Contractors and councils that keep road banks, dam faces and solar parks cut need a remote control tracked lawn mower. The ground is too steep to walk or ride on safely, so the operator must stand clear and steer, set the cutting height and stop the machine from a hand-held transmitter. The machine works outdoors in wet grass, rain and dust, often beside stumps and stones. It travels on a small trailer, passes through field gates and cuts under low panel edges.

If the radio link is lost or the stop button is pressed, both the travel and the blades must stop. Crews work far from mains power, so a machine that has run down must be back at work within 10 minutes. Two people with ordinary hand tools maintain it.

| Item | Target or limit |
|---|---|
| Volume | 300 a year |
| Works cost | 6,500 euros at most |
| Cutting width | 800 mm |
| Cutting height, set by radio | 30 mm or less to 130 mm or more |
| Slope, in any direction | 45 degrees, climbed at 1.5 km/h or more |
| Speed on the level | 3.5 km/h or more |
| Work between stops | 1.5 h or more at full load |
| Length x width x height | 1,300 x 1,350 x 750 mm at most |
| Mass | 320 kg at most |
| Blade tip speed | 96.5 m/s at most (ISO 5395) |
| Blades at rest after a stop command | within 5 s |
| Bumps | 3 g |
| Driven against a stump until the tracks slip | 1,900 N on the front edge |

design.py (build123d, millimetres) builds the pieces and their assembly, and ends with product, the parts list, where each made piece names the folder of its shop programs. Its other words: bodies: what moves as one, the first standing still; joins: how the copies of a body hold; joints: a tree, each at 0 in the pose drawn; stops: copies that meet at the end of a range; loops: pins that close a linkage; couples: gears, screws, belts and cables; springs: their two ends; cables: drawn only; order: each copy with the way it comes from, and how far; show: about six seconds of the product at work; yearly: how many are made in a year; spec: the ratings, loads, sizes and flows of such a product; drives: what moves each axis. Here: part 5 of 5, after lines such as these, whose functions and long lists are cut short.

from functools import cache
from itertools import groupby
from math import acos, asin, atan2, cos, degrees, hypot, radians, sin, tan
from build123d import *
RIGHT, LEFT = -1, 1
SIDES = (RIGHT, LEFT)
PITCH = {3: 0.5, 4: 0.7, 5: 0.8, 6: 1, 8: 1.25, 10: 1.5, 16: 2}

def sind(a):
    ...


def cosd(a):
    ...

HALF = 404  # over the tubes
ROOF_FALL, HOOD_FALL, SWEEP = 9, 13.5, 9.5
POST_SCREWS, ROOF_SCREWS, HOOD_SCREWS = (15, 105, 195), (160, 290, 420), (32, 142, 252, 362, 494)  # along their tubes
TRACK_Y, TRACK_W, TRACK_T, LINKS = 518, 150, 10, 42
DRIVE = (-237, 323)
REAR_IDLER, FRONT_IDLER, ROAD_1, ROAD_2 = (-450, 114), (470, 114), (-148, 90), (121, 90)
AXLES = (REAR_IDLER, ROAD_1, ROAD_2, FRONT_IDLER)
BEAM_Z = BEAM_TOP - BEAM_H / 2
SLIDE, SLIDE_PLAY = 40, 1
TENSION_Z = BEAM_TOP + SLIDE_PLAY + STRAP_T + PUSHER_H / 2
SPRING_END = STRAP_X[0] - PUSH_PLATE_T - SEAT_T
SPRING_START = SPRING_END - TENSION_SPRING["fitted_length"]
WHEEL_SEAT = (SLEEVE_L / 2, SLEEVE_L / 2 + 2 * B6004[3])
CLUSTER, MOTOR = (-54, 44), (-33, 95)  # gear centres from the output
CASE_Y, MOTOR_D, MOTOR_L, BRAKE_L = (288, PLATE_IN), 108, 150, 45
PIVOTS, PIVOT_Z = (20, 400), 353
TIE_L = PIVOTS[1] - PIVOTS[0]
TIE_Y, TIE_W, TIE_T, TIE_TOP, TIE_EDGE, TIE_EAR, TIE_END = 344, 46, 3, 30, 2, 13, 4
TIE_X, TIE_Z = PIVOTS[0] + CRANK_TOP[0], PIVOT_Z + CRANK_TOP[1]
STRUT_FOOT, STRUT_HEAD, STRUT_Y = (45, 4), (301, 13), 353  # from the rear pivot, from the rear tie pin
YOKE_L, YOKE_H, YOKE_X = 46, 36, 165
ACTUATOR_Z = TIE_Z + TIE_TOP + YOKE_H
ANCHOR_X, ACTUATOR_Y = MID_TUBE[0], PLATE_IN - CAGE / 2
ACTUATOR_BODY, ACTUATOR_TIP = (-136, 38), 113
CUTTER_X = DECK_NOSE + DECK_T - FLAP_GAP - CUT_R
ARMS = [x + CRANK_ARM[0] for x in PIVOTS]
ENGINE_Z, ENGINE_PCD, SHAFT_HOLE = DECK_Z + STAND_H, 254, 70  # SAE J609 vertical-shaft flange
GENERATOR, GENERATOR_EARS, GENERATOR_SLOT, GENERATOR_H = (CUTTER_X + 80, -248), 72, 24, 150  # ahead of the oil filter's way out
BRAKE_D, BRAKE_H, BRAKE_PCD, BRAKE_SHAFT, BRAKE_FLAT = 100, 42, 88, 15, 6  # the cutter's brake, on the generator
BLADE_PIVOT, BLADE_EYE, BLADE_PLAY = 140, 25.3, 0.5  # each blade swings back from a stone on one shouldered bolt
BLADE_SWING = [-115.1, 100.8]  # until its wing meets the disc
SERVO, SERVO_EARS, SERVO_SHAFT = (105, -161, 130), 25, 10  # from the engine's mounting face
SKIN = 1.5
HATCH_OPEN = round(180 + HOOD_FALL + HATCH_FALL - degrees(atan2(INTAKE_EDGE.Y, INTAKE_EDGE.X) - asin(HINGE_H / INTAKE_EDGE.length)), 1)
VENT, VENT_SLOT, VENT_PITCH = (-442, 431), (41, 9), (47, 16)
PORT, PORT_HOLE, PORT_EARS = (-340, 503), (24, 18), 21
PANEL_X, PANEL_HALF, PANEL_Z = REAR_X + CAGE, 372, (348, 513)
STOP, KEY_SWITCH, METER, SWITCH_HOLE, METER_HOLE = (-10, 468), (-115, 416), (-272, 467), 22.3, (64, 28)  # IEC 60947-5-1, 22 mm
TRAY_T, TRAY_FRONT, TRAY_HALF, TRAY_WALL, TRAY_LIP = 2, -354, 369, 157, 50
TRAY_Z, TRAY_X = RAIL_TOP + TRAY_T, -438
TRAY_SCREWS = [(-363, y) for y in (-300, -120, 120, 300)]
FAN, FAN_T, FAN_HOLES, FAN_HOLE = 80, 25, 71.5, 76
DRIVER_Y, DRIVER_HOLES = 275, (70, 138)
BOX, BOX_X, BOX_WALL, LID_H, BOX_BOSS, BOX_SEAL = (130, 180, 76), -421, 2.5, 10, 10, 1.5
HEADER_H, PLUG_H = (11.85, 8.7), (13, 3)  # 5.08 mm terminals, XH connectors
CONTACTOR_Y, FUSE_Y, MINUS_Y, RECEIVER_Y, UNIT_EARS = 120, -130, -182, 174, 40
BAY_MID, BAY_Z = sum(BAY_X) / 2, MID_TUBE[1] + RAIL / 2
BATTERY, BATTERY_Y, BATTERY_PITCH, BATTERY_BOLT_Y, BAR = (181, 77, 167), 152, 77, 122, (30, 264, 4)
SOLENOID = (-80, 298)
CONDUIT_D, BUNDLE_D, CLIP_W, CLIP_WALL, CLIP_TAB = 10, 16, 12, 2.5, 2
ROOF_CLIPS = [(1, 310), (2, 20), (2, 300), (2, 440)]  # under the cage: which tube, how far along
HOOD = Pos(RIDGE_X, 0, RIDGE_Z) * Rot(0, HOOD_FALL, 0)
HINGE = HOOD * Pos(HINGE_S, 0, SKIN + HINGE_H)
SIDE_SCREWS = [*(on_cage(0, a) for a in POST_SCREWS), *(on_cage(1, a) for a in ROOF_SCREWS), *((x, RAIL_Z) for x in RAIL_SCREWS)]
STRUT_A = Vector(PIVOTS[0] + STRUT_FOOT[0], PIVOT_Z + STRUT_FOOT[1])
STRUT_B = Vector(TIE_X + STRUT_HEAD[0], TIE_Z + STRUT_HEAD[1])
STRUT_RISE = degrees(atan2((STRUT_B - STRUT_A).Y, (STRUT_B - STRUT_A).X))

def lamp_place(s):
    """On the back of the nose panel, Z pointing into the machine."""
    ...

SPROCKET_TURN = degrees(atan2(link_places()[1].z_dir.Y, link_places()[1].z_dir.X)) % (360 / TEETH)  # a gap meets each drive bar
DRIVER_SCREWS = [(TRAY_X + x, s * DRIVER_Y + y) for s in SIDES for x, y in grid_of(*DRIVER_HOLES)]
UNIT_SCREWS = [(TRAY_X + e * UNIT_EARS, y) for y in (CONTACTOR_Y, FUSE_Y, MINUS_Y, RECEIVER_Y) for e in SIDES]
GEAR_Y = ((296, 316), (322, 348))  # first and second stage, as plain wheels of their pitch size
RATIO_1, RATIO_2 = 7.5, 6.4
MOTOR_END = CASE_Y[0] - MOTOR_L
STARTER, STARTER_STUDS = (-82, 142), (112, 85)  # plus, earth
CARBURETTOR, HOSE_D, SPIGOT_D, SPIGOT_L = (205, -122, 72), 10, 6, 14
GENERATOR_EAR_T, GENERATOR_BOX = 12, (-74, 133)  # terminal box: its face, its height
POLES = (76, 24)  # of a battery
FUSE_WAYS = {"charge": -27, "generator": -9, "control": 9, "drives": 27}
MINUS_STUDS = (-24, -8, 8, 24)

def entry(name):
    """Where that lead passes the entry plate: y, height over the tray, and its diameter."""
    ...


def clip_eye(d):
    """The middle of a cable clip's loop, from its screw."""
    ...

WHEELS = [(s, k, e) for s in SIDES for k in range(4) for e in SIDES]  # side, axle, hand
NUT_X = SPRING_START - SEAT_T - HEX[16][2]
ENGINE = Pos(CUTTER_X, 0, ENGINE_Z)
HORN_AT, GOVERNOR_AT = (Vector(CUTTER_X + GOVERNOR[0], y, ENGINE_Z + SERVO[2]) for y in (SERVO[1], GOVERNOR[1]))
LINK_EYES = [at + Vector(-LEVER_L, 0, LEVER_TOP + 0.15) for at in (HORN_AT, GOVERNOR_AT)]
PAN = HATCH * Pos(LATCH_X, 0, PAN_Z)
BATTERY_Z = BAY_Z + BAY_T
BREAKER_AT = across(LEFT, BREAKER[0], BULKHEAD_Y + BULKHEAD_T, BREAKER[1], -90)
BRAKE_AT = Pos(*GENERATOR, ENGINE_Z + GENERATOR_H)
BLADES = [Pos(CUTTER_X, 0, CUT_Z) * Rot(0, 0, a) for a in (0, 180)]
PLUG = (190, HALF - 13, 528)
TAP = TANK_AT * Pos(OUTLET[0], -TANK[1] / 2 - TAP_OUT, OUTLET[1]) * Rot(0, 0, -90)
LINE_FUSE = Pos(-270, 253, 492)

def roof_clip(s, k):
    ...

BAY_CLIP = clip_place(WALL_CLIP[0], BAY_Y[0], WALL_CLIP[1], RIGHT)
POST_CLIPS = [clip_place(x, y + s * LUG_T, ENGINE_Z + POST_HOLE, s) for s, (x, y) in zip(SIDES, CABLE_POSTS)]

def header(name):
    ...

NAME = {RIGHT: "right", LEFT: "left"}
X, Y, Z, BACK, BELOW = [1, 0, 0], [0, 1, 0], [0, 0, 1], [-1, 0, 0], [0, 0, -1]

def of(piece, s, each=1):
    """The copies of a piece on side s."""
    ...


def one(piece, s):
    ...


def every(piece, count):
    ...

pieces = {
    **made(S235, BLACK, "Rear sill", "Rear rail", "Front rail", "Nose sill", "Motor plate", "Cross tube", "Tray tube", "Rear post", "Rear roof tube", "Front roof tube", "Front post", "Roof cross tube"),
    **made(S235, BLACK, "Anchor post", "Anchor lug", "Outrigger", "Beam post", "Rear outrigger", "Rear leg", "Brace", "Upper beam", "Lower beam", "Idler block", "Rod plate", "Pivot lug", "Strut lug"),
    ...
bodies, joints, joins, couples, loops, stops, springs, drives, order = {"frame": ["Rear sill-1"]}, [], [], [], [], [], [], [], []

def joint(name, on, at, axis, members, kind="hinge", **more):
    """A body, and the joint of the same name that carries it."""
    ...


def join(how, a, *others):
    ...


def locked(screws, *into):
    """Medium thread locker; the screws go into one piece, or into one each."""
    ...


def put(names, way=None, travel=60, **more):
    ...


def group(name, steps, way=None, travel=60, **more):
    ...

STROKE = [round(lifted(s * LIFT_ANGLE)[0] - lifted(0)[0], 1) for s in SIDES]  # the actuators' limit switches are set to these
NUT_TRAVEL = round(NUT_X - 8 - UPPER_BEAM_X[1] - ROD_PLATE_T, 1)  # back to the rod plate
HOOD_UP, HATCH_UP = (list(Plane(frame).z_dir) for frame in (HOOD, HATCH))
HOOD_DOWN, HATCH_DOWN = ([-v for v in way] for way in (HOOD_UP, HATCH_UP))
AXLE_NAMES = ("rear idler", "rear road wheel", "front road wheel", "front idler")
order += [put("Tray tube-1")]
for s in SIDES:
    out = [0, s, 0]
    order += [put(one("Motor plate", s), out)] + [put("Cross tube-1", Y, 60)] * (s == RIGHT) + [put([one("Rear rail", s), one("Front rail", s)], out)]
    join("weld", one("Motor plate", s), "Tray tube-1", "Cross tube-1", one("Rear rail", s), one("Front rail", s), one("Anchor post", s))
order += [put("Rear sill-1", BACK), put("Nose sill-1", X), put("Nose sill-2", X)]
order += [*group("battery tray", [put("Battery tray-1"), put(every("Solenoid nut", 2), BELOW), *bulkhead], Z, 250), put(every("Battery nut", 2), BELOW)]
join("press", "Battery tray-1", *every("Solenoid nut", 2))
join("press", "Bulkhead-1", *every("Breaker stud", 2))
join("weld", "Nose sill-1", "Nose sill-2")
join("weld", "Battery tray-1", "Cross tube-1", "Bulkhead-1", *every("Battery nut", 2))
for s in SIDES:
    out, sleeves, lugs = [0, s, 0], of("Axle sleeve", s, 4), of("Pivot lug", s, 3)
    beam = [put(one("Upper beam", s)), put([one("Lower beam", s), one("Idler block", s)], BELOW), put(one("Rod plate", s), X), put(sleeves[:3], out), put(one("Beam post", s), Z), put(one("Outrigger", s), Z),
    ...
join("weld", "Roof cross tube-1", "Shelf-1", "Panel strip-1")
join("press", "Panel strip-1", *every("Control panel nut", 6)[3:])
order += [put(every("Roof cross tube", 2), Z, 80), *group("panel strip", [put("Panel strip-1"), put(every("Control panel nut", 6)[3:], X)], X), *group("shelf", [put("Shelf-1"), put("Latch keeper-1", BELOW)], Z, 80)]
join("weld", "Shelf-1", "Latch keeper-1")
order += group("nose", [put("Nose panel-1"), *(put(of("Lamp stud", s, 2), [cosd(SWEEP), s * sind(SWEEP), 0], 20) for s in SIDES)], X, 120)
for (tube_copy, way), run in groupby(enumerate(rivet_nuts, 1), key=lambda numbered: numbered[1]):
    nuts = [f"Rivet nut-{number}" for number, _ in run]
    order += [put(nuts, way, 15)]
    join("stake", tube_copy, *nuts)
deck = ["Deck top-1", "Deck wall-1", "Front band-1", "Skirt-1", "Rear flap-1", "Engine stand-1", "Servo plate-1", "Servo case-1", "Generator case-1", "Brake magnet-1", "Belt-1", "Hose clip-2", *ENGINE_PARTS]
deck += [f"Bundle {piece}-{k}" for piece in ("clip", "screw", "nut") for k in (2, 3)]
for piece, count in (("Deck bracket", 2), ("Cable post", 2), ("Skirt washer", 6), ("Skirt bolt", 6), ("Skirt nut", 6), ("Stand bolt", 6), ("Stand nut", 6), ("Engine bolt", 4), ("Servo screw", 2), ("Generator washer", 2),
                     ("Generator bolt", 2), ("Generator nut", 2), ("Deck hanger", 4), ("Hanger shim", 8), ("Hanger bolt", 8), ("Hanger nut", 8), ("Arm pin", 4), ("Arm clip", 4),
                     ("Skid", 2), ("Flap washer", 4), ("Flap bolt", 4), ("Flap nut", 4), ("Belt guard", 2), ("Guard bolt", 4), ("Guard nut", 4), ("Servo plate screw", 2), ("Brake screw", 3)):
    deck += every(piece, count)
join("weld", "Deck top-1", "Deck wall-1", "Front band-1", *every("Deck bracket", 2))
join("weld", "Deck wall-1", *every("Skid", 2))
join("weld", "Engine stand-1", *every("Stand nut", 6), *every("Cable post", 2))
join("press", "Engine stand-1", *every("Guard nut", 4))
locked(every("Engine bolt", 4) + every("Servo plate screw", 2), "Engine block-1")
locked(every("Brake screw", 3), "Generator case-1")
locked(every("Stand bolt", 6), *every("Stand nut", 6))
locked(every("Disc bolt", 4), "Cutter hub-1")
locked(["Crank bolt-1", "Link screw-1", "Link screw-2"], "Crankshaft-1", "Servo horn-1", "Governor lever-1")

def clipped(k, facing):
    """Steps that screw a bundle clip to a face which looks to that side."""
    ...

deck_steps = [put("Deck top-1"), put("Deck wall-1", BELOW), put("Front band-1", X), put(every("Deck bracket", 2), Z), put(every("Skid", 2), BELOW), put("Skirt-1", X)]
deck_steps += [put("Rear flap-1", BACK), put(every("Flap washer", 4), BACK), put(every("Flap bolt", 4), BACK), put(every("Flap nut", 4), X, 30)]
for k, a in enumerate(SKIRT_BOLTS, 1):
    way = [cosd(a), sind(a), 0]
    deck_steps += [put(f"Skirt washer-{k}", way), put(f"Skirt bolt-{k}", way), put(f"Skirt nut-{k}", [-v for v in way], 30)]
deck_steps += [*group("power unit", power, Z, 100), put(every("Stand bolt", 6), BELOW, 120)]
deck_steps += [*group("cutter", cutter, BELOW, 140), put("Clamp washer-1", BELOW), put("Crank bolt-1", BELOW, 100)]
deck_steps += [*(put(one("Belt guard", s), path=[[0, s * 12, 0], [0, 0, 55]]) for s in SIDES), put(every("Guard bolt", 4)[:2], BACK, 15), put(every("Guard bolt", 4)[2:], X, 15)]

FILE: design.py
for s in SIDES:
    n, out, back_in = NAME[s], [0, s, 0], [0, -s, 0]

    # Cranks: each is bushed and pinned to its hanger, and pinned to the frame
    for k, end in enumerate(("rear", "front")):
        crank, arm_bush, hanger = (of(p, s, 2)[k] for p in ("Lift crank", "Arm bush", "Deck hanger"))
        bushes = of("Long bush", s, 4)[2 * k:2 * k + 2]
        joint(f"{n} {end} crank", "frame", (PIVOTS[k], s * TIE_Y, PIVOT_Z), Y, [crank, arm_bush, *bushes])
        join("press", crank, arm_bush, *bushes)
        steps = [put(crank), put(bushes, out), put(arm_bush, back_in), put(hanger, back_in), put(of("Arm pin", s, 2)[k], out), put(of("Arm clip", s, 2)[k], Z, 30)]
        order += [*group(f"{n} {end} crank", steps, path=[[0, -s * 2, 0], [70, 0, 0], [0, -s * 60, 0]]), put(of("Pivot pin", s, 2)[k], out, 100), put(of("Pivot clip", s, 2)[k], Z, 30)]
        join("snap", of("Arm pin", s, 2)[k], of("Arm clip", s, 2)[k])
        join("snap", of("Pivot pin", s, 2)[k], of("Pivot clip", s, 2)[k])
        if (s, k) != (RIGHT, 0):
            loops.append({"between": ["deck", f"{n} {end} crank"], "at": [ARMS[k], s * TIE_Y, PIVOT_Z], "axis": Y})
    pins, clips, studs, stud_nuts, washers = of("Tie pin", s, 3), of("Tie clip", s, 3), of("Ball stud", s, 2), of("Stud nut", s, 2), of("Buffer washer", s, 4)
    joins += [[pin, clip, "snap"] for pin, clip in zip(pins, clips)]
    joint(f"{n} tie bar", f"{n} rear crank", (TIE_X, s * TIE_Y, TIE_Z), Y, [one("Tie bar", s), one("Rod yoke", s), *pins[:2], *clips[:2], studs[1], stud_nuts[1]])
    join("weld", one("Tie bar", s), one("Rod yoke", s))
    loops.append({"between": [f"{n} tie bar", f"{n} front crank"], "at": [TIE_X + TIE_L, s * TIE_Y, TIE_Z], "axis": Y})
    order += [*group(f"{n} tie bar", [put(one("Tie bar", s)), put(one("Rod yoke", s), Z)], path=[[0, 0, 35], [0, -s * 80, 0]]), put(pins[:2], out), put(clips[:2], Z, 30)]

    joint(f"{n} gas spring", "frame", (STRUT_A.X, s * STRUT_Y, STRUT_A.Y), Y, of("Gas spring body", s))
    joint(f"{n} gas spring rod", f"{n} gas spring", (STRUT_B.X, s * STRUT_Y, STRUT_B.Y), (cosd(STRUT_RISE), 0, sind(STRUT_RISE)), of("Gas spring rod", s), "slide")
    loops.append({"between": [f"{n} gas spring rod", f"{n} tie bar"], "at": [STRUT_B.X, s * STRUT_Y, STRUT_B.Y], "axis": Y})
    order += [put([one("Gas spring body", s), one("Gas spring rod", s), *studs], path=[[0, -s * 17, 0], [0, 0, -25], [0, -s * 60, 0]]), put(stud_nuts[0], path=[[0, s * 13, 0], [0, 0, 30], [0, s * 50, 0]]), put(stud_nuts[1], out)]

    buffers = [one("Rear buffer spring", s), one("Front buffer spring", s)]
    joint(f"{n} actuator", "frame", (ANCHOR_X, s * ACTUATOR_Y, ACTUATOR_Z), Y, of("Actuator body", s))
    joint(f"{n} lift", f"{n} actuator", (ACTUATOR_TIP, s * ACTUATOR_Y, ACTUATOR_Z), X, [one(p, s) for p in ("Actuator rod", "Push rod", "Trunnion", "Buffer nut")] + washers + buffers, "slide", range=STROKE)
    loops.append({"between": [f"{n} lift", f"{n} tie bar"], "at": [YOKE_X, s * TIE_Y, ACTUATOR_Z], "axis": Y})
    drives.append({"joint": f"{n} lift", "by": [one("Actuator body", s), one("Actuator rod", s)], "rated": 4000, "peak": 4400, "speed": 3, "brake": True})  # its screw locks itself
    locked(of("Push rod", s), one("Actuator rod", s))
    order += [put(one("Trunnion", s), out), put([one("Actuator body", s), one("Actuator rod", s)], path=[[0, 0, 36], [0, -s * 60, 0], [-80, 0, 0], [0, 0, 150]]), put(pins[2], out), put(clips[2], Z, 30)]
    order += [put(p, Z, 150) for p in (washers[0], washers[1], buffers[0])] + [put(one("Push rod", s), X, 175)] + [put(p, X, 95) for p in (washers[2], buffers[1], washers[3], one("Buffer nut", s))]

    # Track drive
    inner, outer, keys = of("Drive bearing inner", s, 2), of("Drive bearing outer", s, 2), of("Drive key", s, 2)
    hub, shaft, housing, case = one("Drive hub", s), one("Drive shaft", s), one("Drive housing", s), f"{n.title()} gear case-1"
    turning = [one(p, s) for p in ("Sprocket", "Output gear", "Bearing spacer", "Hub washer", "Slotted nut", "Split pin")] + [hub, shaft, *inner, *keys, *of("Sprocket washer", s, 4), *of("Sprocket bolt", s, 4)]
    joint(f"{n} sprocket", "frame", (DRIVE[0], s * TRACK_Y, DRIVE[1]), Y, turning)
    for gear, piece, (dx, dz) in (("cluster", "Cluster gear", CLUSTER), ("rotor", "Motor rotor", MOTOR)):
        joint(f"{n} {gear}", "frame", (DRIVE[0] + dx, s * GEAR_Y[0][0], DRIVE[1] + dz), Y, of(piece, s))
    couples += [{"follows": f"{n} cluster", "drive": f"{n} sprocket", "ratio": -RATIO_2, "between": [one("Cluster gear", s), one("Output gear", s)], "unit": True},
                {"follows": f"{n} rotor", "drive": f"{n} cluster", "ratio": -RATIO_1, "between": [one("Motor rotor", s), one("Cluster gear", s)], "unit": True}]
    drives.append({"joint": f"{n} sprocket", "by": [one("Motor stator", s), one("Motor rotor", s)], "rated": 117, "peak": 160, "speed": 560, "brake": True})  # 2.55 N m x 48 x 0.96; 45 degrees takes 113
    join("press", housing, *outer, one("Shaft seal", s))
    locked(of("Housing screw", s, 4), case)
    locked(of("Sprocket bolt", s, 4), one("Sprocket", s))
    key_way = [cosd(SPROCKET_TURN), 0, sind(SPROCKET_TURN)]
    spindle = [put(shaft), put([inner[0], outer[0]], out, 220), put(one("Bearing spacer", s), out, 220), put(housing, out, 220), put([inner[1], outer[1]], out, 120), put(one("Shaft seal", s), out, 120), put(keys, key_way, 20)]
    gearmotor = [case] + [one(p, s) for p in ("Output gear", "Cluster gear", "Motor stator", "Motor rotor", "Motor brake")]
    order += [put(gearmotor, path=[[0, 0, 70], [0, -s * 55, 0], [0, 0, 230]]), *group(f"{n} spindle", spindle, out, 120), put(of("Housing screw", s, 4), out, 150)]
    order += group(f"{n} sprocket", [put(hub), put(one("Sprocket", s), back_in), put(of("Sprocket washer", s, 4), out), put(of("Sprocket bolt", s, 4), out)], out, 100)
    order += [put(one("Hub washer", s), out), put(one("Slotted nut", s), out), put(one("Split pin", s), key_way, 40)]

    # Tensioner
    sleeves, axles, seats = of("Axle sleeve", s, 4), of("Axle", s, 4), of("Spring seat", s, 2)
    guide, head, strap, pusher, plate = (one(p, s) for p in ("Idler guide", "Idler head", "Push strap", "Pusher", "Push plate"))
    backed_off = {}  # the spring then lies loose on its rod; its seat turns with the nut
    for nut, members in (("lock nut", of("Lock nut", s)), ("tension nut", [one("Tension nut", s), seats[0]])):
        joint(f"{n} {nut}", "frame", (NUT_X, s * TRACK_Y, TENSION_Z), X, members, "screw", pitch=PITCH[16], range=[-360 * NUT_TRAVEL / PITCH[16], 0], **({"after": backed_off} if backed_off else {}))
        backed_off = backed_off | {f"{n} {nut}": -360 * NUT_TRAVEL / PITCH[16]}
    joint(f"{n} idler slide", "frame", (FRONT_IDLER[0], s * TRACK_Y, BEAM_Z), X, [guide, head, strap, pusher, plate, sleeves[3], axles[3], seats[1]], "slide", range=[-SLIDE, 0], after=backed_off)  # forward it stands against the track, with 25 more to take up
    stops += [{"joint": f"{n} idler slide", "at": -SLIDE, "between": [head, one("Lower beam", s)]}, {"joint": f"{n} lock nut", "at": backed_off[f"{n} lock nut"], "between": [one("Lock nut", s), one("Rod plate", s)]}]
    join("weld", head, guide, strap, sleeves[3])
    join("weld", pusher, strap, plate)
    locked(of("Tension rod", s), one("Rod plate", s))
    springs.append({"copy": one("Tension spring", s), "from": [f"{n} tension nut", [SPRING_START, s * TRACK_Y, TENSION_Z]], "to": [f"{n} idler slide", [SPRING_END, s * TRACK_Y, TENSION_Z]]})
    order += [put(p, X, 260) for p in (one("Tension rod", s), one("Lock nut", s), one("Tension nut", s), seats[0], one("Tension spring", s), seats[1])]
    order += group(f"{n} slider", [put(head), put(guide, BACK), put(sleeves[3], out), put(strap, Z), put(pusher, Z), put(plate, BACK)], X, 170)
    order += [put(axles, out, 100)]

    # Wheels
    for number, (side, k, e) in enumerate(WHEELS, 1):
        if side != s:
            continue
        piece, like = ("Idler wheel", (0, 3)) if k in (0, 3) else ("Road wheel", (1, 2))
        wheel = f"{piece}-{[w for w in WHEELS if w[1] in like].index((s, k, e)) + 1}"
        name, way, on = f"{n} {'outer' if e == s else 'inner'} {AXLE_NAMES[k]}", [0, e, 0], f"{n} idler slide" if k == 3 else "frame"
        rings = [[f"Wheel bearing {ring}-{2 * number - 1 + j}" for ring in ("inner", "outer")] for j in (0, 1)]
        clip, cap, bolt = (f"{p}-{number}" for p in ("Wheel circlip", "Axle cap", "Axle bolt"))
        joint(name, on, (AXLES[k][0], s * TRACK_Y + e * sum(WHEEL_SEAT) / 2, AXLES[k][1]), Y, [wheel, clip, rings[0][1], rings[1][1]])
        bodies[on] += [rings[0][0], rings[1][0], cap, bolt]
        join("press", wheel, rings[0][1], rings[1][1])
        join("snap", wheel, clip)
        locked([bolt], axles[k])
        couples.append({"follows": name, "drive": f"{n} sprocket", "between": [wheel, one("Sprocket", s)], "belt": one("Track", s)})
        order += [*group(name, [put(wheel), put(rings[0], way), put(rings[1], way), put(clip, way)], way), put(cap, way), put(bolt, way)]

joint("deck", "right rear crank", (ARMS[0], -TIE_Y, PIVOT_Z), Y, deck)
joint("cutter", "deck", (CUTTER_X, 0, ENGINE_Z), BELOW, ["Crankshaft-1", "Crank key-1", "Engine pulley-1", "Cutter hub-1", "Cutter disc-1", "Clamp washer-1", "Crank bolt-1",
                                                        *every("Disc bolt", 4), *every("Blade bolt", 2), *every("Blade washer", 2), *every("Blade nut", 2)])
for name, blade, at in zip(("first blade", "second blade"), every("Blade", 2), BLADES):  # flung out by the turning cutter
    joint(name, "cutter", (at * Pos(BLADE_PIVOT, 0, 0)).position, Z, [blade], range=BLADE_SWING, holds_by="load")
    stops += [{"joint": name, "at": end, "between": [blade, "Cutter disc-1"]} for end in BLADE_SWING]
joint("generator", "deck", (*GENERATOR, ENGINE_Z), BELOW, ["Generator rotor-1", "Brake disc-1"])
joint("throttle", "deck", HORN_AT, Z, ["Servo horn-1", "Link screw-1"], range=[-30, 30])
joint("governor", "deck", GOVERNOR_AT, Z, ["Governor lever-1", "Link screw-2"])
joint("throttle link", "throttle", LINK_EYES[0], Z, ["Throttle link-1"])
loops.append({"between": ["throttle link", "governor"], "at": list(LINK_EYES[1]), "axis": Z})
couples.append({"follows": "generator", "drive": "cutter", "between": ["Generator rotor-1", "Engine pulley-1"], "belt": "Belt-1"})
drives += [{"joint": "cutter", "by": ["Engine block-1", "Crankshaft-1"], "rated": 30, "peak": 33, "speed": 13200, "brake": True},  # braked through the belt
           {"joint": "throttle", "by": ["Servo case-1", "Servo horn-1"], "rated": 0.5, "peak": 1.5, "speed": 300}]
order += group("deck", deck_steps, BELOW, 520)
for s in SIDES:
    order += [put(of("Hanger shim", s, 4), X, 28), put(of("Hanger bolt", s, 4), [0, s, 0], 40), put(of("Hanger nut", s, 4), path=[[0, -s * 15, 0], [6, 0, 0], [0, 0, 330]])]
    order += [put(one("Track", s), in_place="wound")]  # the endless track is levered on with its idler drawn back, and counts with the frame

# Batteries, tank and electrics
order += [*clipped(1, RIGHT), put("Starter solenoid-1", Z, 200), put(every("Solenoid screw", 2), Z, 200), put(every("Battery pad", 2), Z, 350),
          *(put(battery, Z, 350) for battery in every("Battery", 3)), put(every("Battery rod", 2), Z, 220), put(every("Rod sleeve", 2), Z, 220),
          put("Battery bar-1", Z, 200), put(every("Battery bar nut", 2), Z, 200), put("Line fuse-1", Z, 200),
          put(["Fuel tank-1", "Pick up-1", "Fuel cap-1", "Fuel tap-1", "Tap lever-1"], Z, 320), *(put(of("Tank bolt", s, 2), [0, s, 0], 15) for s in SIDES), put("Hose clip-1", [0, -1, 0], 15),
          put("Main breaker-1", Y, 15), put(every("Breaker nut", 2), Y, 15)]
join("glue", "Battery tray-1", *every("Battery pad", 2))
locked(every("Battery rod", 2), *every("Battery nut", 2))
joint("fuel tap", "frame", TAP.position, Z, ["Tap lever-1"], holds_by=["Fuel tap-1", "Tap lever-1"])  # open as it stands, shut a quarter turn on
box = [put("Control box-1"), put("Entry plate-1", X, 15), put("Control board-1", Z, 90), put(every("Board screw", 6), Z, 90), put([*every("Terminal plug", 3), "Wide terminal plug-1", *every("Signal plug", 4)], Z),
       put(["Box seal-1", "Box lid-1"], Z), put(every("Lid screw", 4), Z)]
join("snap", "Control box-1", "Entry plate-1")
tray = [put("Electrics tray-1"), put(every("Unit nut", len(DRIVER_SCREWS + UNIT_SCREWS)), BELOW, 20), put(every("Control panel nut", 3), X, 150), *group("control box", box, Z, 100), put(every("Box screw", 4), BELOW, 20)]
tray += [put([*every("Motor driver", 2), "Contactor-1", "Fuse box-1", "Minus bar-1", "Receiver-1"], path=[[0, 0, 10], [130, 0, 0]]), put(every("Unit screw", len(DRIVER_SCREWS + UNIT_SCREWS)), Z, 20)]
for s in SIDES:
    tray += [put(of("Fan nut", s, 4), [0, s, 0]), put(one("Fan", s), [0, -s, 0]), put(of("Fan screw", s, 4), [0, -s, 0])]
join("press", "Electrics tray-1", *every("Unit nut", len(DRIVER_SCREWS + UNIT_SCREWS)), *every("Fan nut", 8), *every("Control panel nut", 3))
panel = [put("Control panel-1"), put(["Stop switch-1", "Stop button-1"], BACK), put(["Key switch-1", "Switch key-1"], BACK), put(every("Switch nut", 2), X), put("Battery meter-1", BACK)]
join("snap", "Control panel-1", "Battery meter-1")
order += [*group("electrics", tray, path=[[0, 0, 3.5], [-200, 0, 0]]), put(every("Tray screw", len(TRAY_SCREWS)), Z, 300), *group("control panel", panel, BACK, 120), put(every("Control panel screw", 6), BACK)]

# Lamps, panels, hood and hatch
for s in SIDES:
    out, behind = [0, s, 0], [-cosd(SWEEP), -s * sind(SWEEP), 0]
    order += [put([one(p, s) for p in ("Lamp body", "Lamp lens", "Lamp reflector")], path=[[14 * v for v in behind], [0, 0, 150]]), put(of("Lamp nut", s, 2), behind, 15), put(one("Lamp plug", s), out)]
    for k, clip in enumerate([f"Bundle clip-{4 + (s > 0)}", *of("Conduit clip", s, 3)]):
        order += [put(piece, Plane(roof_clip(s, k)).z_dir, 15) for piece in (clip, of("Roof clip screw", s, len(ROOF_CLIPS))[k])]
    port = [put(one("Side panel", s)), put("Charge port-1", out), put(every("Port screw", 2), out), put(every("Port nut", 2), [0, -s, 0])]
    side_path = [[0, s * 24, 0], [0, 0, 360]]
    order += group("right side", port, path=side_path) if s == RIGHT else [put(one("Side panel", s), path=side_path)]
    order += [put(of("Side screw", s, len(SIDE_SCREWS)), out, 15), put(of("Hood shim", s, len(HOOD_SCREWS)), out, 15)]
    join("glue", one("Front roof tube", s), *of("Hood shim", s, len(HOOD_SCREWS)))
hinges = [put([one("Fixed hinge leaf", s), one("Moving hinge leaf", s)], HOOD_UP) for s in SIDES]
hatch = [put("Hatch-1"), put("Latch pan-1", HATCH_DOWN), put(["Latch body-1", "Latch knob-1"], HATCH_UP), put(every("Latch screw", 2), HATCH_DOWN), put("Latch cam-1", HATCH_DOWN), put("Cam screw-1", HATCH_DOWN)]
hood = [put("Hood-1"), put("Intake-1", HOOD_UP), put(every("Intake screw", 5), HOOD_UP), put(every("Intake nut", 5), HOOD_DOWN), *hinges, put(every("Hinge screw", 8)[:4], HOOD_DOWN),
        *group("hatch", hatch, HATCH_DOWN), put(every("Hinge screw", 8)[4:], HATCH_DOWN)]
order += [*group("hood", hood, path=[[10.5, 0, 2], [0, 0, 100]]), *(put(of("Hood screw", s, len(HOOD_SCREWS)), [0, s, 0]) for s in SIDES)]
join("weld", "Hatch-1", "Latch pan-1")  # spot welds
locked(["Cam screw-1"], "Latch knob-1")
# The hatch folds right over and lies on the intake; its weight keeps it at either end, and the hinges' friction only slows its fall
joint("hatch", "frame", HINGE.position, Y, ["Hatch-1", "Latch pan-1", "Latch body-1", *every("Latch screw", 2), *every("Moving hinge leaf", 2), *every("Hinge screw", 8)[4:]],
      range=[0, HATCH_OPEN], after={"latch": 90}, holds_by=["Fixed hinge leaf-1", "Moving hinge leaf-1"])
joint("latch", "hatch", PAN.position, HATCH_UP, ["Latch knob-1", "Latch cam-1", "Cam screw-1"], holds_by=["Latch body-1", "Latch knob-1"])
stops += [{"joint": "hatch", "at": 0, "between": ["Hatch-1", "Shelf-1"]}, {"joint": "hatch", "at": HATCH_OPEN, "between": ["Hatch-1", "Intake-1"]}]
transmitter = [c for part, count in (("base", 1), ("top", 1), ("gimbal", 2), ("stick", 2), ("screen", 1), ("knob", 1), ("key", 6), ("toggle", 6), ("handle", 2)) for c in every("Transmitter " + part, count)]
order += [put(transmitter, Z, 100)]
join("rests", "Transmitter base-1", "Shelf-1")

# Supply rails
#   24 V: batteries 1 and 2 in series, 20 Ah, through the 150 A main breaker, which also isolates them, to the fuse box and the minus bar, 25 mm2
#   24 V drives, 125 A fuse: through the contactor to both motor drivers, 16 mm2 each; 2 x 40 A rated, limited to 2 x 56 A; 45 degrees at 2 km/h takes 55 A in all
#   24 V generator, 100 A fuse: 28 V, 70 A, 16 mm2; 24 V charge port, 15 A fuse: 10 A, 2.5 mm2
#   24 V control, 15 A fuse: through the key switch to J1 and the board's own 10 A fuse, 2.5 mm2
#   24 V safe, 6.5 A: the control rail behind the stop button (J1); it feeds the lift, the cutter's brake, the contactor's coil and every relay coil
#   12 V, 150 A: battery 3, through the solenoid to the starter, and back by the earth strap, 16 mm2
#   12 V, 10 A line fuse: battery 3 to J3, for the solenoid's coil and from the engine's charging coil
#   5 V, 2 A: the board's converter, for its controller, the receiver and the servo
#   earth, 16 mm2: a strap from the minus bar to the frame, and one from the generator's minus to the engine; no fault current passes the board
# Loads and inputs
#   track motors: a driver each, by three 10 mm2 leads; Hall sensors, thermistor and spring brake: that driver's inputs and brake output, by an eight-core lead
#   drivers' speed pulses: J6 and J7; receiver: J5; throttle servo: J8, linked to the governor's lever
#   lift actuators, 2 x 2.5 A, with their own limit switches: relays K1 and K2, J2
#   starter solenoid: relay K3, J3; its coil returns through its foot and the frame
#   ignition and oil switch: relay K4 and J3, by the two-core engine lead; when K4 drops, it earths the magneto
#   cutter's brake, 1 A: J4, by its own two-core lead; it closes when K4 drops
#   lamps: relay K5, J4; fans, battery meter and contactor coil: J4
#   stop button: J1; when it opens, or the radio is lost, the contactor drops, all brakes close, the lift stands and the engine stops
# Leads end in crimped lugs under rubber boots, or in plugs; the cores of a sheathed lead are drawn as one


def lead(d, *points, finish="black rubber"):
    """Each point is a place on the frame, or (body, place); a direction may follow."""
    points = [p if isinstance(p[0], str) else ("frame", *p) if len(p) == 2 else ("frame", p) for p in points]
    places = [Vector(p[1]) for p in points]
    ways = [p[2] if len(p) > 2 else places[min(k + 1, len(places) - 1)] - places[max(k - 1, 0)] for k, p in enumerate(points)]
    return {"d": d, "finish": finish, "through": [[p[0], list(place), list(Vector(way).normalized())] for p, place, way in zip(points, places, ways)]}


def plug(name, dy, way_out):
    """From that plug, up and out through its place in the entry plate."""
    y, z, _ = entry(way_out)
    return (header(name).position + Vector(0, dy, PLUG_H[name > "J4"]), Z), *(((BOX_X + BOX[0] / 2 + dx, y, TRAY_Z + z), X) for dx in (-BOX_WALL - 2, 4))


def over_box(way_out, dy=0):
    """A lead from the entry plate turns up and back, over the lid."""
    y, z, _ = entry(way_out)
    return ((-330, y + dy / 2, TRAY_Z + z + 22), Z), ((-358, y + dy, TRAY_Z + z + 48), BACK)


def terminal(s, dy):
    return TRAY_X + 39, s * (DRIVER_Y + dy), TRAY_Z + 44


def pole(k, end, way):
    return (BAY_MID + end * POLES[0], BATTERY_Y + (k - 2) * BATTERY_PITCH + POLES[1] * (-1 if k == 2 else 1), BATTERY_Z + BATTERY[2] + 8), way


def fused(way):
    return TRAY_X + 22, FUSE_Y + FUSE_WAYS[way], TRAY_Z + 30


def minus(k):
    return TRAY_X + MINUS_STUDS[k], MINUS_Y, TRAY_Z + 30


def through(clip, d, dy=0, dz=0, body="frame"):
    """A place in a cable clip's loop, heading forward."""
    way = Plane(clip).x_dir
    return body, (clip * Pos(clip_eye(d))).position + Vector(0, dy, dz), way * (1 if way.X > 0 else -1)


def to_deck(dy, dz):
    """Under the right motor, through the clip on the battery tray, in a bow that lasts the whole lift, and through the clip on the deck."""
    return ((-275, dy - 178, 348 + dz), X), through(BAY_CLIP, BUNDLE_D, dy, dz), ((-78, dy - 180, 440 + dz), X), through(POST_CLIPS[0], BUNDLE_D, dy, dz, "deck")


RED, RIGHTWARD = "red rubber", [0, -1, 0]
FUSE_IN = (TRAY_X - 22, FUSE_Y, TRAY_Z + 30)
CONTACTOR_IN, CONTACTOR_OUT = ((TRAY_X + e * 16, CONTACTOR_Y, TRAY_Z + 76) for e in (-1, 1))
SOLENOID_IN, SOLENOID_OUT = ((SOLENOID[0] + e * 13, SOLENOID[1], BATTERY_Z + 72) for e in (-1, 1))
STARTER_PLUS, STARTER_EARTH = ((CUTTER_X + STARTER[0], STARTER[1] + 43, ENGINE_Z + z) for z in STARTER_STUDS)
GENERATOR_PLUS, GENERATOR_MINUS = ((GENERATOR[0] + GENERATOR_BOX[0], GENERATOR[1] + e * 12, ENGINE_Z + GENERATOR_BOX[1]) for e in (-1, 1))
BREAKER_IN, BREAKER_OUT = ((BREAKER_AT * Pos(e * 13, -6, 44)).position for e in (-1, 1))
CRANKCASE = [(CUTTER_X + 119 * cosd(a), 119 * sind(a), ENGINE_Z + 121) for a in (-112, -92)]  # the engine's plug, its earth stud
MOTOR_X, MOTOR_Z = DRIVE[0] + MOTOR[0], DRIVE[1] + MOTOR[1]
KEY_BACK, PORT_BACK = PANEL_X - SKIN + 40, 22 - HALF - SKIN
cables = [
    lead(10, pole(1, 1, Y), pole(2, 1, Y), finish=RED),
    lead(10, pole(1, -1, [0.3, 0, 1]), (BREAKER_IN, [0, -1, 0.2]), finish=RED),
    lead(10, (BREAKER_OUT, [-1, 0.2, 0]), (-260, 20, 525), (-350, -80, 470), (-415, -150, 420), (FUSE_IN, [-0.6, 0.3, -1]), finish=RED),
    lead(10, (fused("drives"), [0, -0.1, 1]), (-424, -96, 425), ((-432, -30, 445), Y), (-448, 70, 440), (CONTACTOR_IN, [0, 0.7, -1]), finish=RED),
    lead(10, pole(2, -1, [-1, -0.5, 0.2]), (-265, 50, 485), (-345, -90, 455), (-400, -170, 420), (minus(1), [-0.6, -0.1, -1])),
    lead(8, (CONTACTOR_OUT, [0.2, 1, 0.3]), (terminal(LEFT, -48), [0, 0.8, -1]), finish=RED),
    lead(8, (CONTACTOR_OUT, [0, -0.7, 1]), ((-412, 20, 456), RIGHTWARD), ((-410, -140, 450), RIGHTWARD), (terminal(RIGHT, -48), [0, -0.4, -1]), finish=RED),
    lead(8, (minus(2), [0, -0.4, 1]), (-418, -212, 392), (terminal(RIGHT, -32), [0.3, -0.5, -1])),
    lead(8, (minus(0), [0.3, 0, 1]), (-440, -140, 448), ((-436, 0, 464), Y), (-425, 180, 445), (terminal(LEFT, -32), [0, 0.3, -1])),
    lead(8, (minus(3), [1, 0.4, 0.2]), ((*TRAY_SCREWS[1], TRAY_Z + 4), [0.2, 1, -0.6])),
    lead(8, (fused("generator"), [1, -0.3, 0.2]), (-345, -164, 356), *to_deck(-4, 0), ("deck", (90, -236, 352)), ("deck", GENERATOR_PLUS, X), finish=RED),
    lead(8, (minus(3), [1, 0, 0.1]), *to_deck(4, 0), ("deck", (92, -210, 352)), ("deck", GENERATOR_MINUS, X)),
    lead(8, ("deck", GENERATOR_MINUS, [-0.6, 1, 0]), ("deck", CRANKCASE[1], Y)),
    lead(4, ((PORT[0] - 4, PORT_BACK, PORT[1]), Y), (-352, -300, 490), (-392, -190, 420), (fused("charge"), [-0.2, 0.3, -1]), finish=RED),
    lead(4, ((PORT[0] + 4, PORT_BACK, PORT[1]), Y), (-346, -300, 484), (-388, -205, 412), (minus(3), [-0.3, 0.2, -1])),
    lead(4, (fused("control"), Z), (-420, -120, 398), ((KEY_BACK, KEY_SWITCH[0] - 4, KEY_SWITCH[1]), BACK), finish=RED),
    lead(4, *plug("J1", -7.6, "key"), *over_box("key", -16), (-410, -102, 424), ((KEY_BACK, KEY_SWITCH[0] + 4, KEY_SWITCH[1]), BACK), finish=RED),
    lead(4, *plug("J1", -2.5, "minus"), ((-334, -88, 376), RIGHTWARD), (-385, -165, 385), (minus(2), [-0.7, -0.2, -1])),
    lead(6, *plug("J1", 5, "stop"), *over_box("stop"), (-405, -22, 464), ((KEY_BACK + 2, *STOP), BACK)),
    lead(4, *plug("J4", 0, "meter"), *over_box("meter", -10), (-396, -190, 470), (-435, -265, 469), ((PANEL_X - SKIN + 20, *METER), BACK)),
    lead(4, *plug("J4", 15, "contactor"), ((-334, 86, 384), Y), ((TRAY_X + 29, CONTACTOR_Y, TRAY_Z + 40), BACK)),
    lead(3, *plug("J5", 0, "receiver"), *over_box("receiver", 4), (-440, 0, 424), (-478, 110, 420), (-482, 160, 365), ((TRAY_X - 28, RECEIVER_Y, TRAY_Z + 10), [1, 0.3, -0.6])),
    # Engine
    lead(8, pole(3, -1, [0.8, 1, 0.1]), (-140, 296, 440), (SOLENOID_IN, [0.3, 0, -1]), finish=RED),
    lead(8, (SOLENOID_OUT, [-0.1, 0, 1]), ((-28, 290, 440), X), through(POST_CLIPS[1], BUNDLE_D, 4, 0, "deck"), ("deck", (92, 222, 342), RIGHTWARD), ("deck", STARTER_PLUS, [-1, -0.3, 0]), finish=RED),
    lead(8, pole(3, 1, [-0.2, 1, 0.1]), (-50, 304, 452), (-42, 304, 400), (-12, 272, 360), through(POST_CLIPS[1], BUNDLE_D, -4, 0, "deck"), ("deck", (88, 220, 325), RIGHTWARD), ("deck", STARTER_EARTH, [-1, -0.3, 0])),
    lead(4, pole(3, -1, [-1, 0, 0.6]), ((LINE_FUSE * Pos(20, 0, 0)).position, BACK), finish=RED),
    lead(4, *plug("J3", -7.6, "starter fuse"), (-322, 0, 400), (-330, 110, 480), (-325, 232, 492), ((LINE_FUSE * Pos(-20, 0, 0)).position, X), finish=RED),
    lead(4, *plug("J3", -2.5, "solenoid"), (-300, 50, 345), (-245, 215, 335), ((-205, 278, 330), X), ((-165, 280, 326), X), ((SOLENOID[0] - 20, SOLENOID[1], BATTERY_Z + 25), X)),
    lead(4, *plug("J4", 5, "brake"), ((-322, -20, 358), RIGHTWARD), (-322, -130, 345), *to_deck(1.6, -5.6), ("deck", (110, -215, 392)), ("deck", (BRAKE_AT * Pos(-BRAKE_D / 2, 0, 26)).position, X)),
    lead(6, *plug("J3", 5, "engine"), ((-326, -35, 364), RIGHTWARD), (-326, -130, 352), *to_deck(0, 5), ("deck", (72, -158, 349)), ("deck", CRANKCASE[0], [0.4, 0.9, 0])),
    lead(3, *plug("J8", 0, "servo"), ((-316, 0, 354), RIGHTWARD), (-316, -130, 343), *to_deck(-1.6, -5.6), ("deck", (140, -160, 336)), ("deck", (CUTTER_X + SERVO[0] - 20, SERVO[1] + 4, ENGINE_Z + SERVO[2] - 18), X)),
    # Fuel hose, from spigot to spigot
    lead(HOSE_D, *(((TAP * Pos(10 + dx, 0, 0)).position, RIGHTWARD) for dx in (0, SPIGOT_L)), ((-50, -250, 535), X), (50, -240, 530), ("deck", (170, -225, 455)), ("deck", (285, -228, 425)), ("deck", (335, -222, 345)),
         *(("deck", (ENGINE * Pos(CARBURETTOR) * Pos(0, dy, 0)).position, Y) for dy in (-SPIGOT_L, 0))),
]

for s in SIDES:
    lamp, plug_ends = lamp_place(s) * Pos(0, 0, 44), [(Pos(PLUG[0], s * PLUG[1], PLUG[2]) * Rot(0, HOOD_FALL, 0) * Pos(e * 21, 0, 0)).position for e in SIDES]
    n, down_hood, conduit_clips = NAME[s], Plane(HOOD).x_dir, [through(roof_clip(s, k), CONDUIT_D) for k in (1, 2, 3)]
    cables += [
        *(lead(6.5, (terminal(s, 9 * k - 16), Z), ((-385, s * (238 + 9 * k), 412), [0.4, -s, 0.2]), ((MOTOR_X - MOTOR_D / 2, s * (MOTOR_END + 8 + 9 * k), MOTOR_Z), X)) for k in range(3)),
        lead(6, (terminal(s, 22), Z), (-372, s * 265, 440), (-355, s * 150, 450), ((MOTOR_X - 45 * cosd(30), s * (MOTOR_END - 22), MOTOR_Z + 45 * sind(30)), [cosd(30), 0, -sind(30)])),
        lead(3, *plug("J6" if s == RIGHT else "J7", 0, f"{n} driver"), ((-338, s * 80, 392), [0, s, 0]), (-362, s * 210, 395), (-380, s * 305, 398), (terminal(s, 45), BELOW)),
        lead(3, *plug("J4", -5 + s, f"{n} fan"), ((-336, 40 + s * 50, 372), [0, s, 0]), (-352, s * 200, 378), (-362, s * 300, 395), (-375, s * 348, 406), ((VENT[0] + FAN / 2, s * (TRAY_HALF - 14), VENT[1] - 20), BACK)),
        lead(6, *plug("J2", 5 * s, f"{n} lift"), ((-318, s * 20 - 20, 425), Z), (-325, s * 90, 500), (-330, s * 260, 522), (-280, s * 350, 543), through(roof_clip(s, 0), BUNDLE_D, -s * 5), (f"{n} actuator", (ACTUATOR_BODY[0], s * ACTUATOR_Y, ACTUATOR_Z + 52), X)),
        lead(CONDUIT_D, *plug("J4", -15 + s, f"{n} lamp"), ((-308, s * 10 + 21, 432), Z), (-335, s * 100, 512), (-350, s * 270, 530), (-290, s * 364, 544), through(roof_clip(s, 0), BUNDLE_D, s * 3), (-90, s * 378, 574),
             conduit_clips[0], (105, s * 386, 555), (plug_ends[0], down_hood)),
        lead(CONDUIT_D, (plug_ends[1], down_hood), conduit_clips[1], (355, s * 384, 500), conduit_clips[2], (454, s * 358, 484), (456, s * 324, 468), (458, s * 284, 442), (lamp.position, -Plane(lamp).z_dir)),
    ]

product = {
    "name": "Radio-controlled tracked mower, 800 mm cut",
    "yearly": 300,
    "pieces": pieces,
    "bodies": bodies,
    "joins": joins,
    "joints": joints,
    "stops": stops,
    "loops": loops,
    "couples": couples,
    "springs": springs,
    "drives": drives,
    "cables": cables,
    "order": order,
    "show": [
        {"light": True, "seconds": 0.5},
        {"move": {"right lift": -45, "left lift": -45, "throttle": 25, "cutter": 720}, "seconds": 1.5},
        {"move": {"right sprocket": 300, "left sprocket": 300, "cutter": 2520}, "seconds": 2, "steady": True},
        {"move": {"right sprocket": 450, "left sprocket": 150, "cutter": 3420}, "seconds": 1, "steady": True},
        {"move": {"right lift": 48, "left lift": 48, "throttle": 0, "cutter": 3960}, "seconds": 1.5},
    ],
    "spec": {
        "size": [1164, 1186, 651],
        "grams": 255000,
        "volts": 24,
        "loads": [
            {"joint": "right sprocket", "newton_metres": 160},  # peak drive
            {"on": "Sprocket-1", "newtons": 2840, "way": [-0.3, 0, -0.95]},  # both runs of the track, at that torque
            {"on": "Engine stand-1", "newtons": 1700, "way": BELOW},  # engine, generator and cutter, on a bump of 3 g
            {"on": "Deck top-1", "newtons": 540, "way": Y},
            {"on": "Front band-1", "newtons": 1900, "way": BACK},  # driven against a stump until the tracks slip
        ],
    },
}
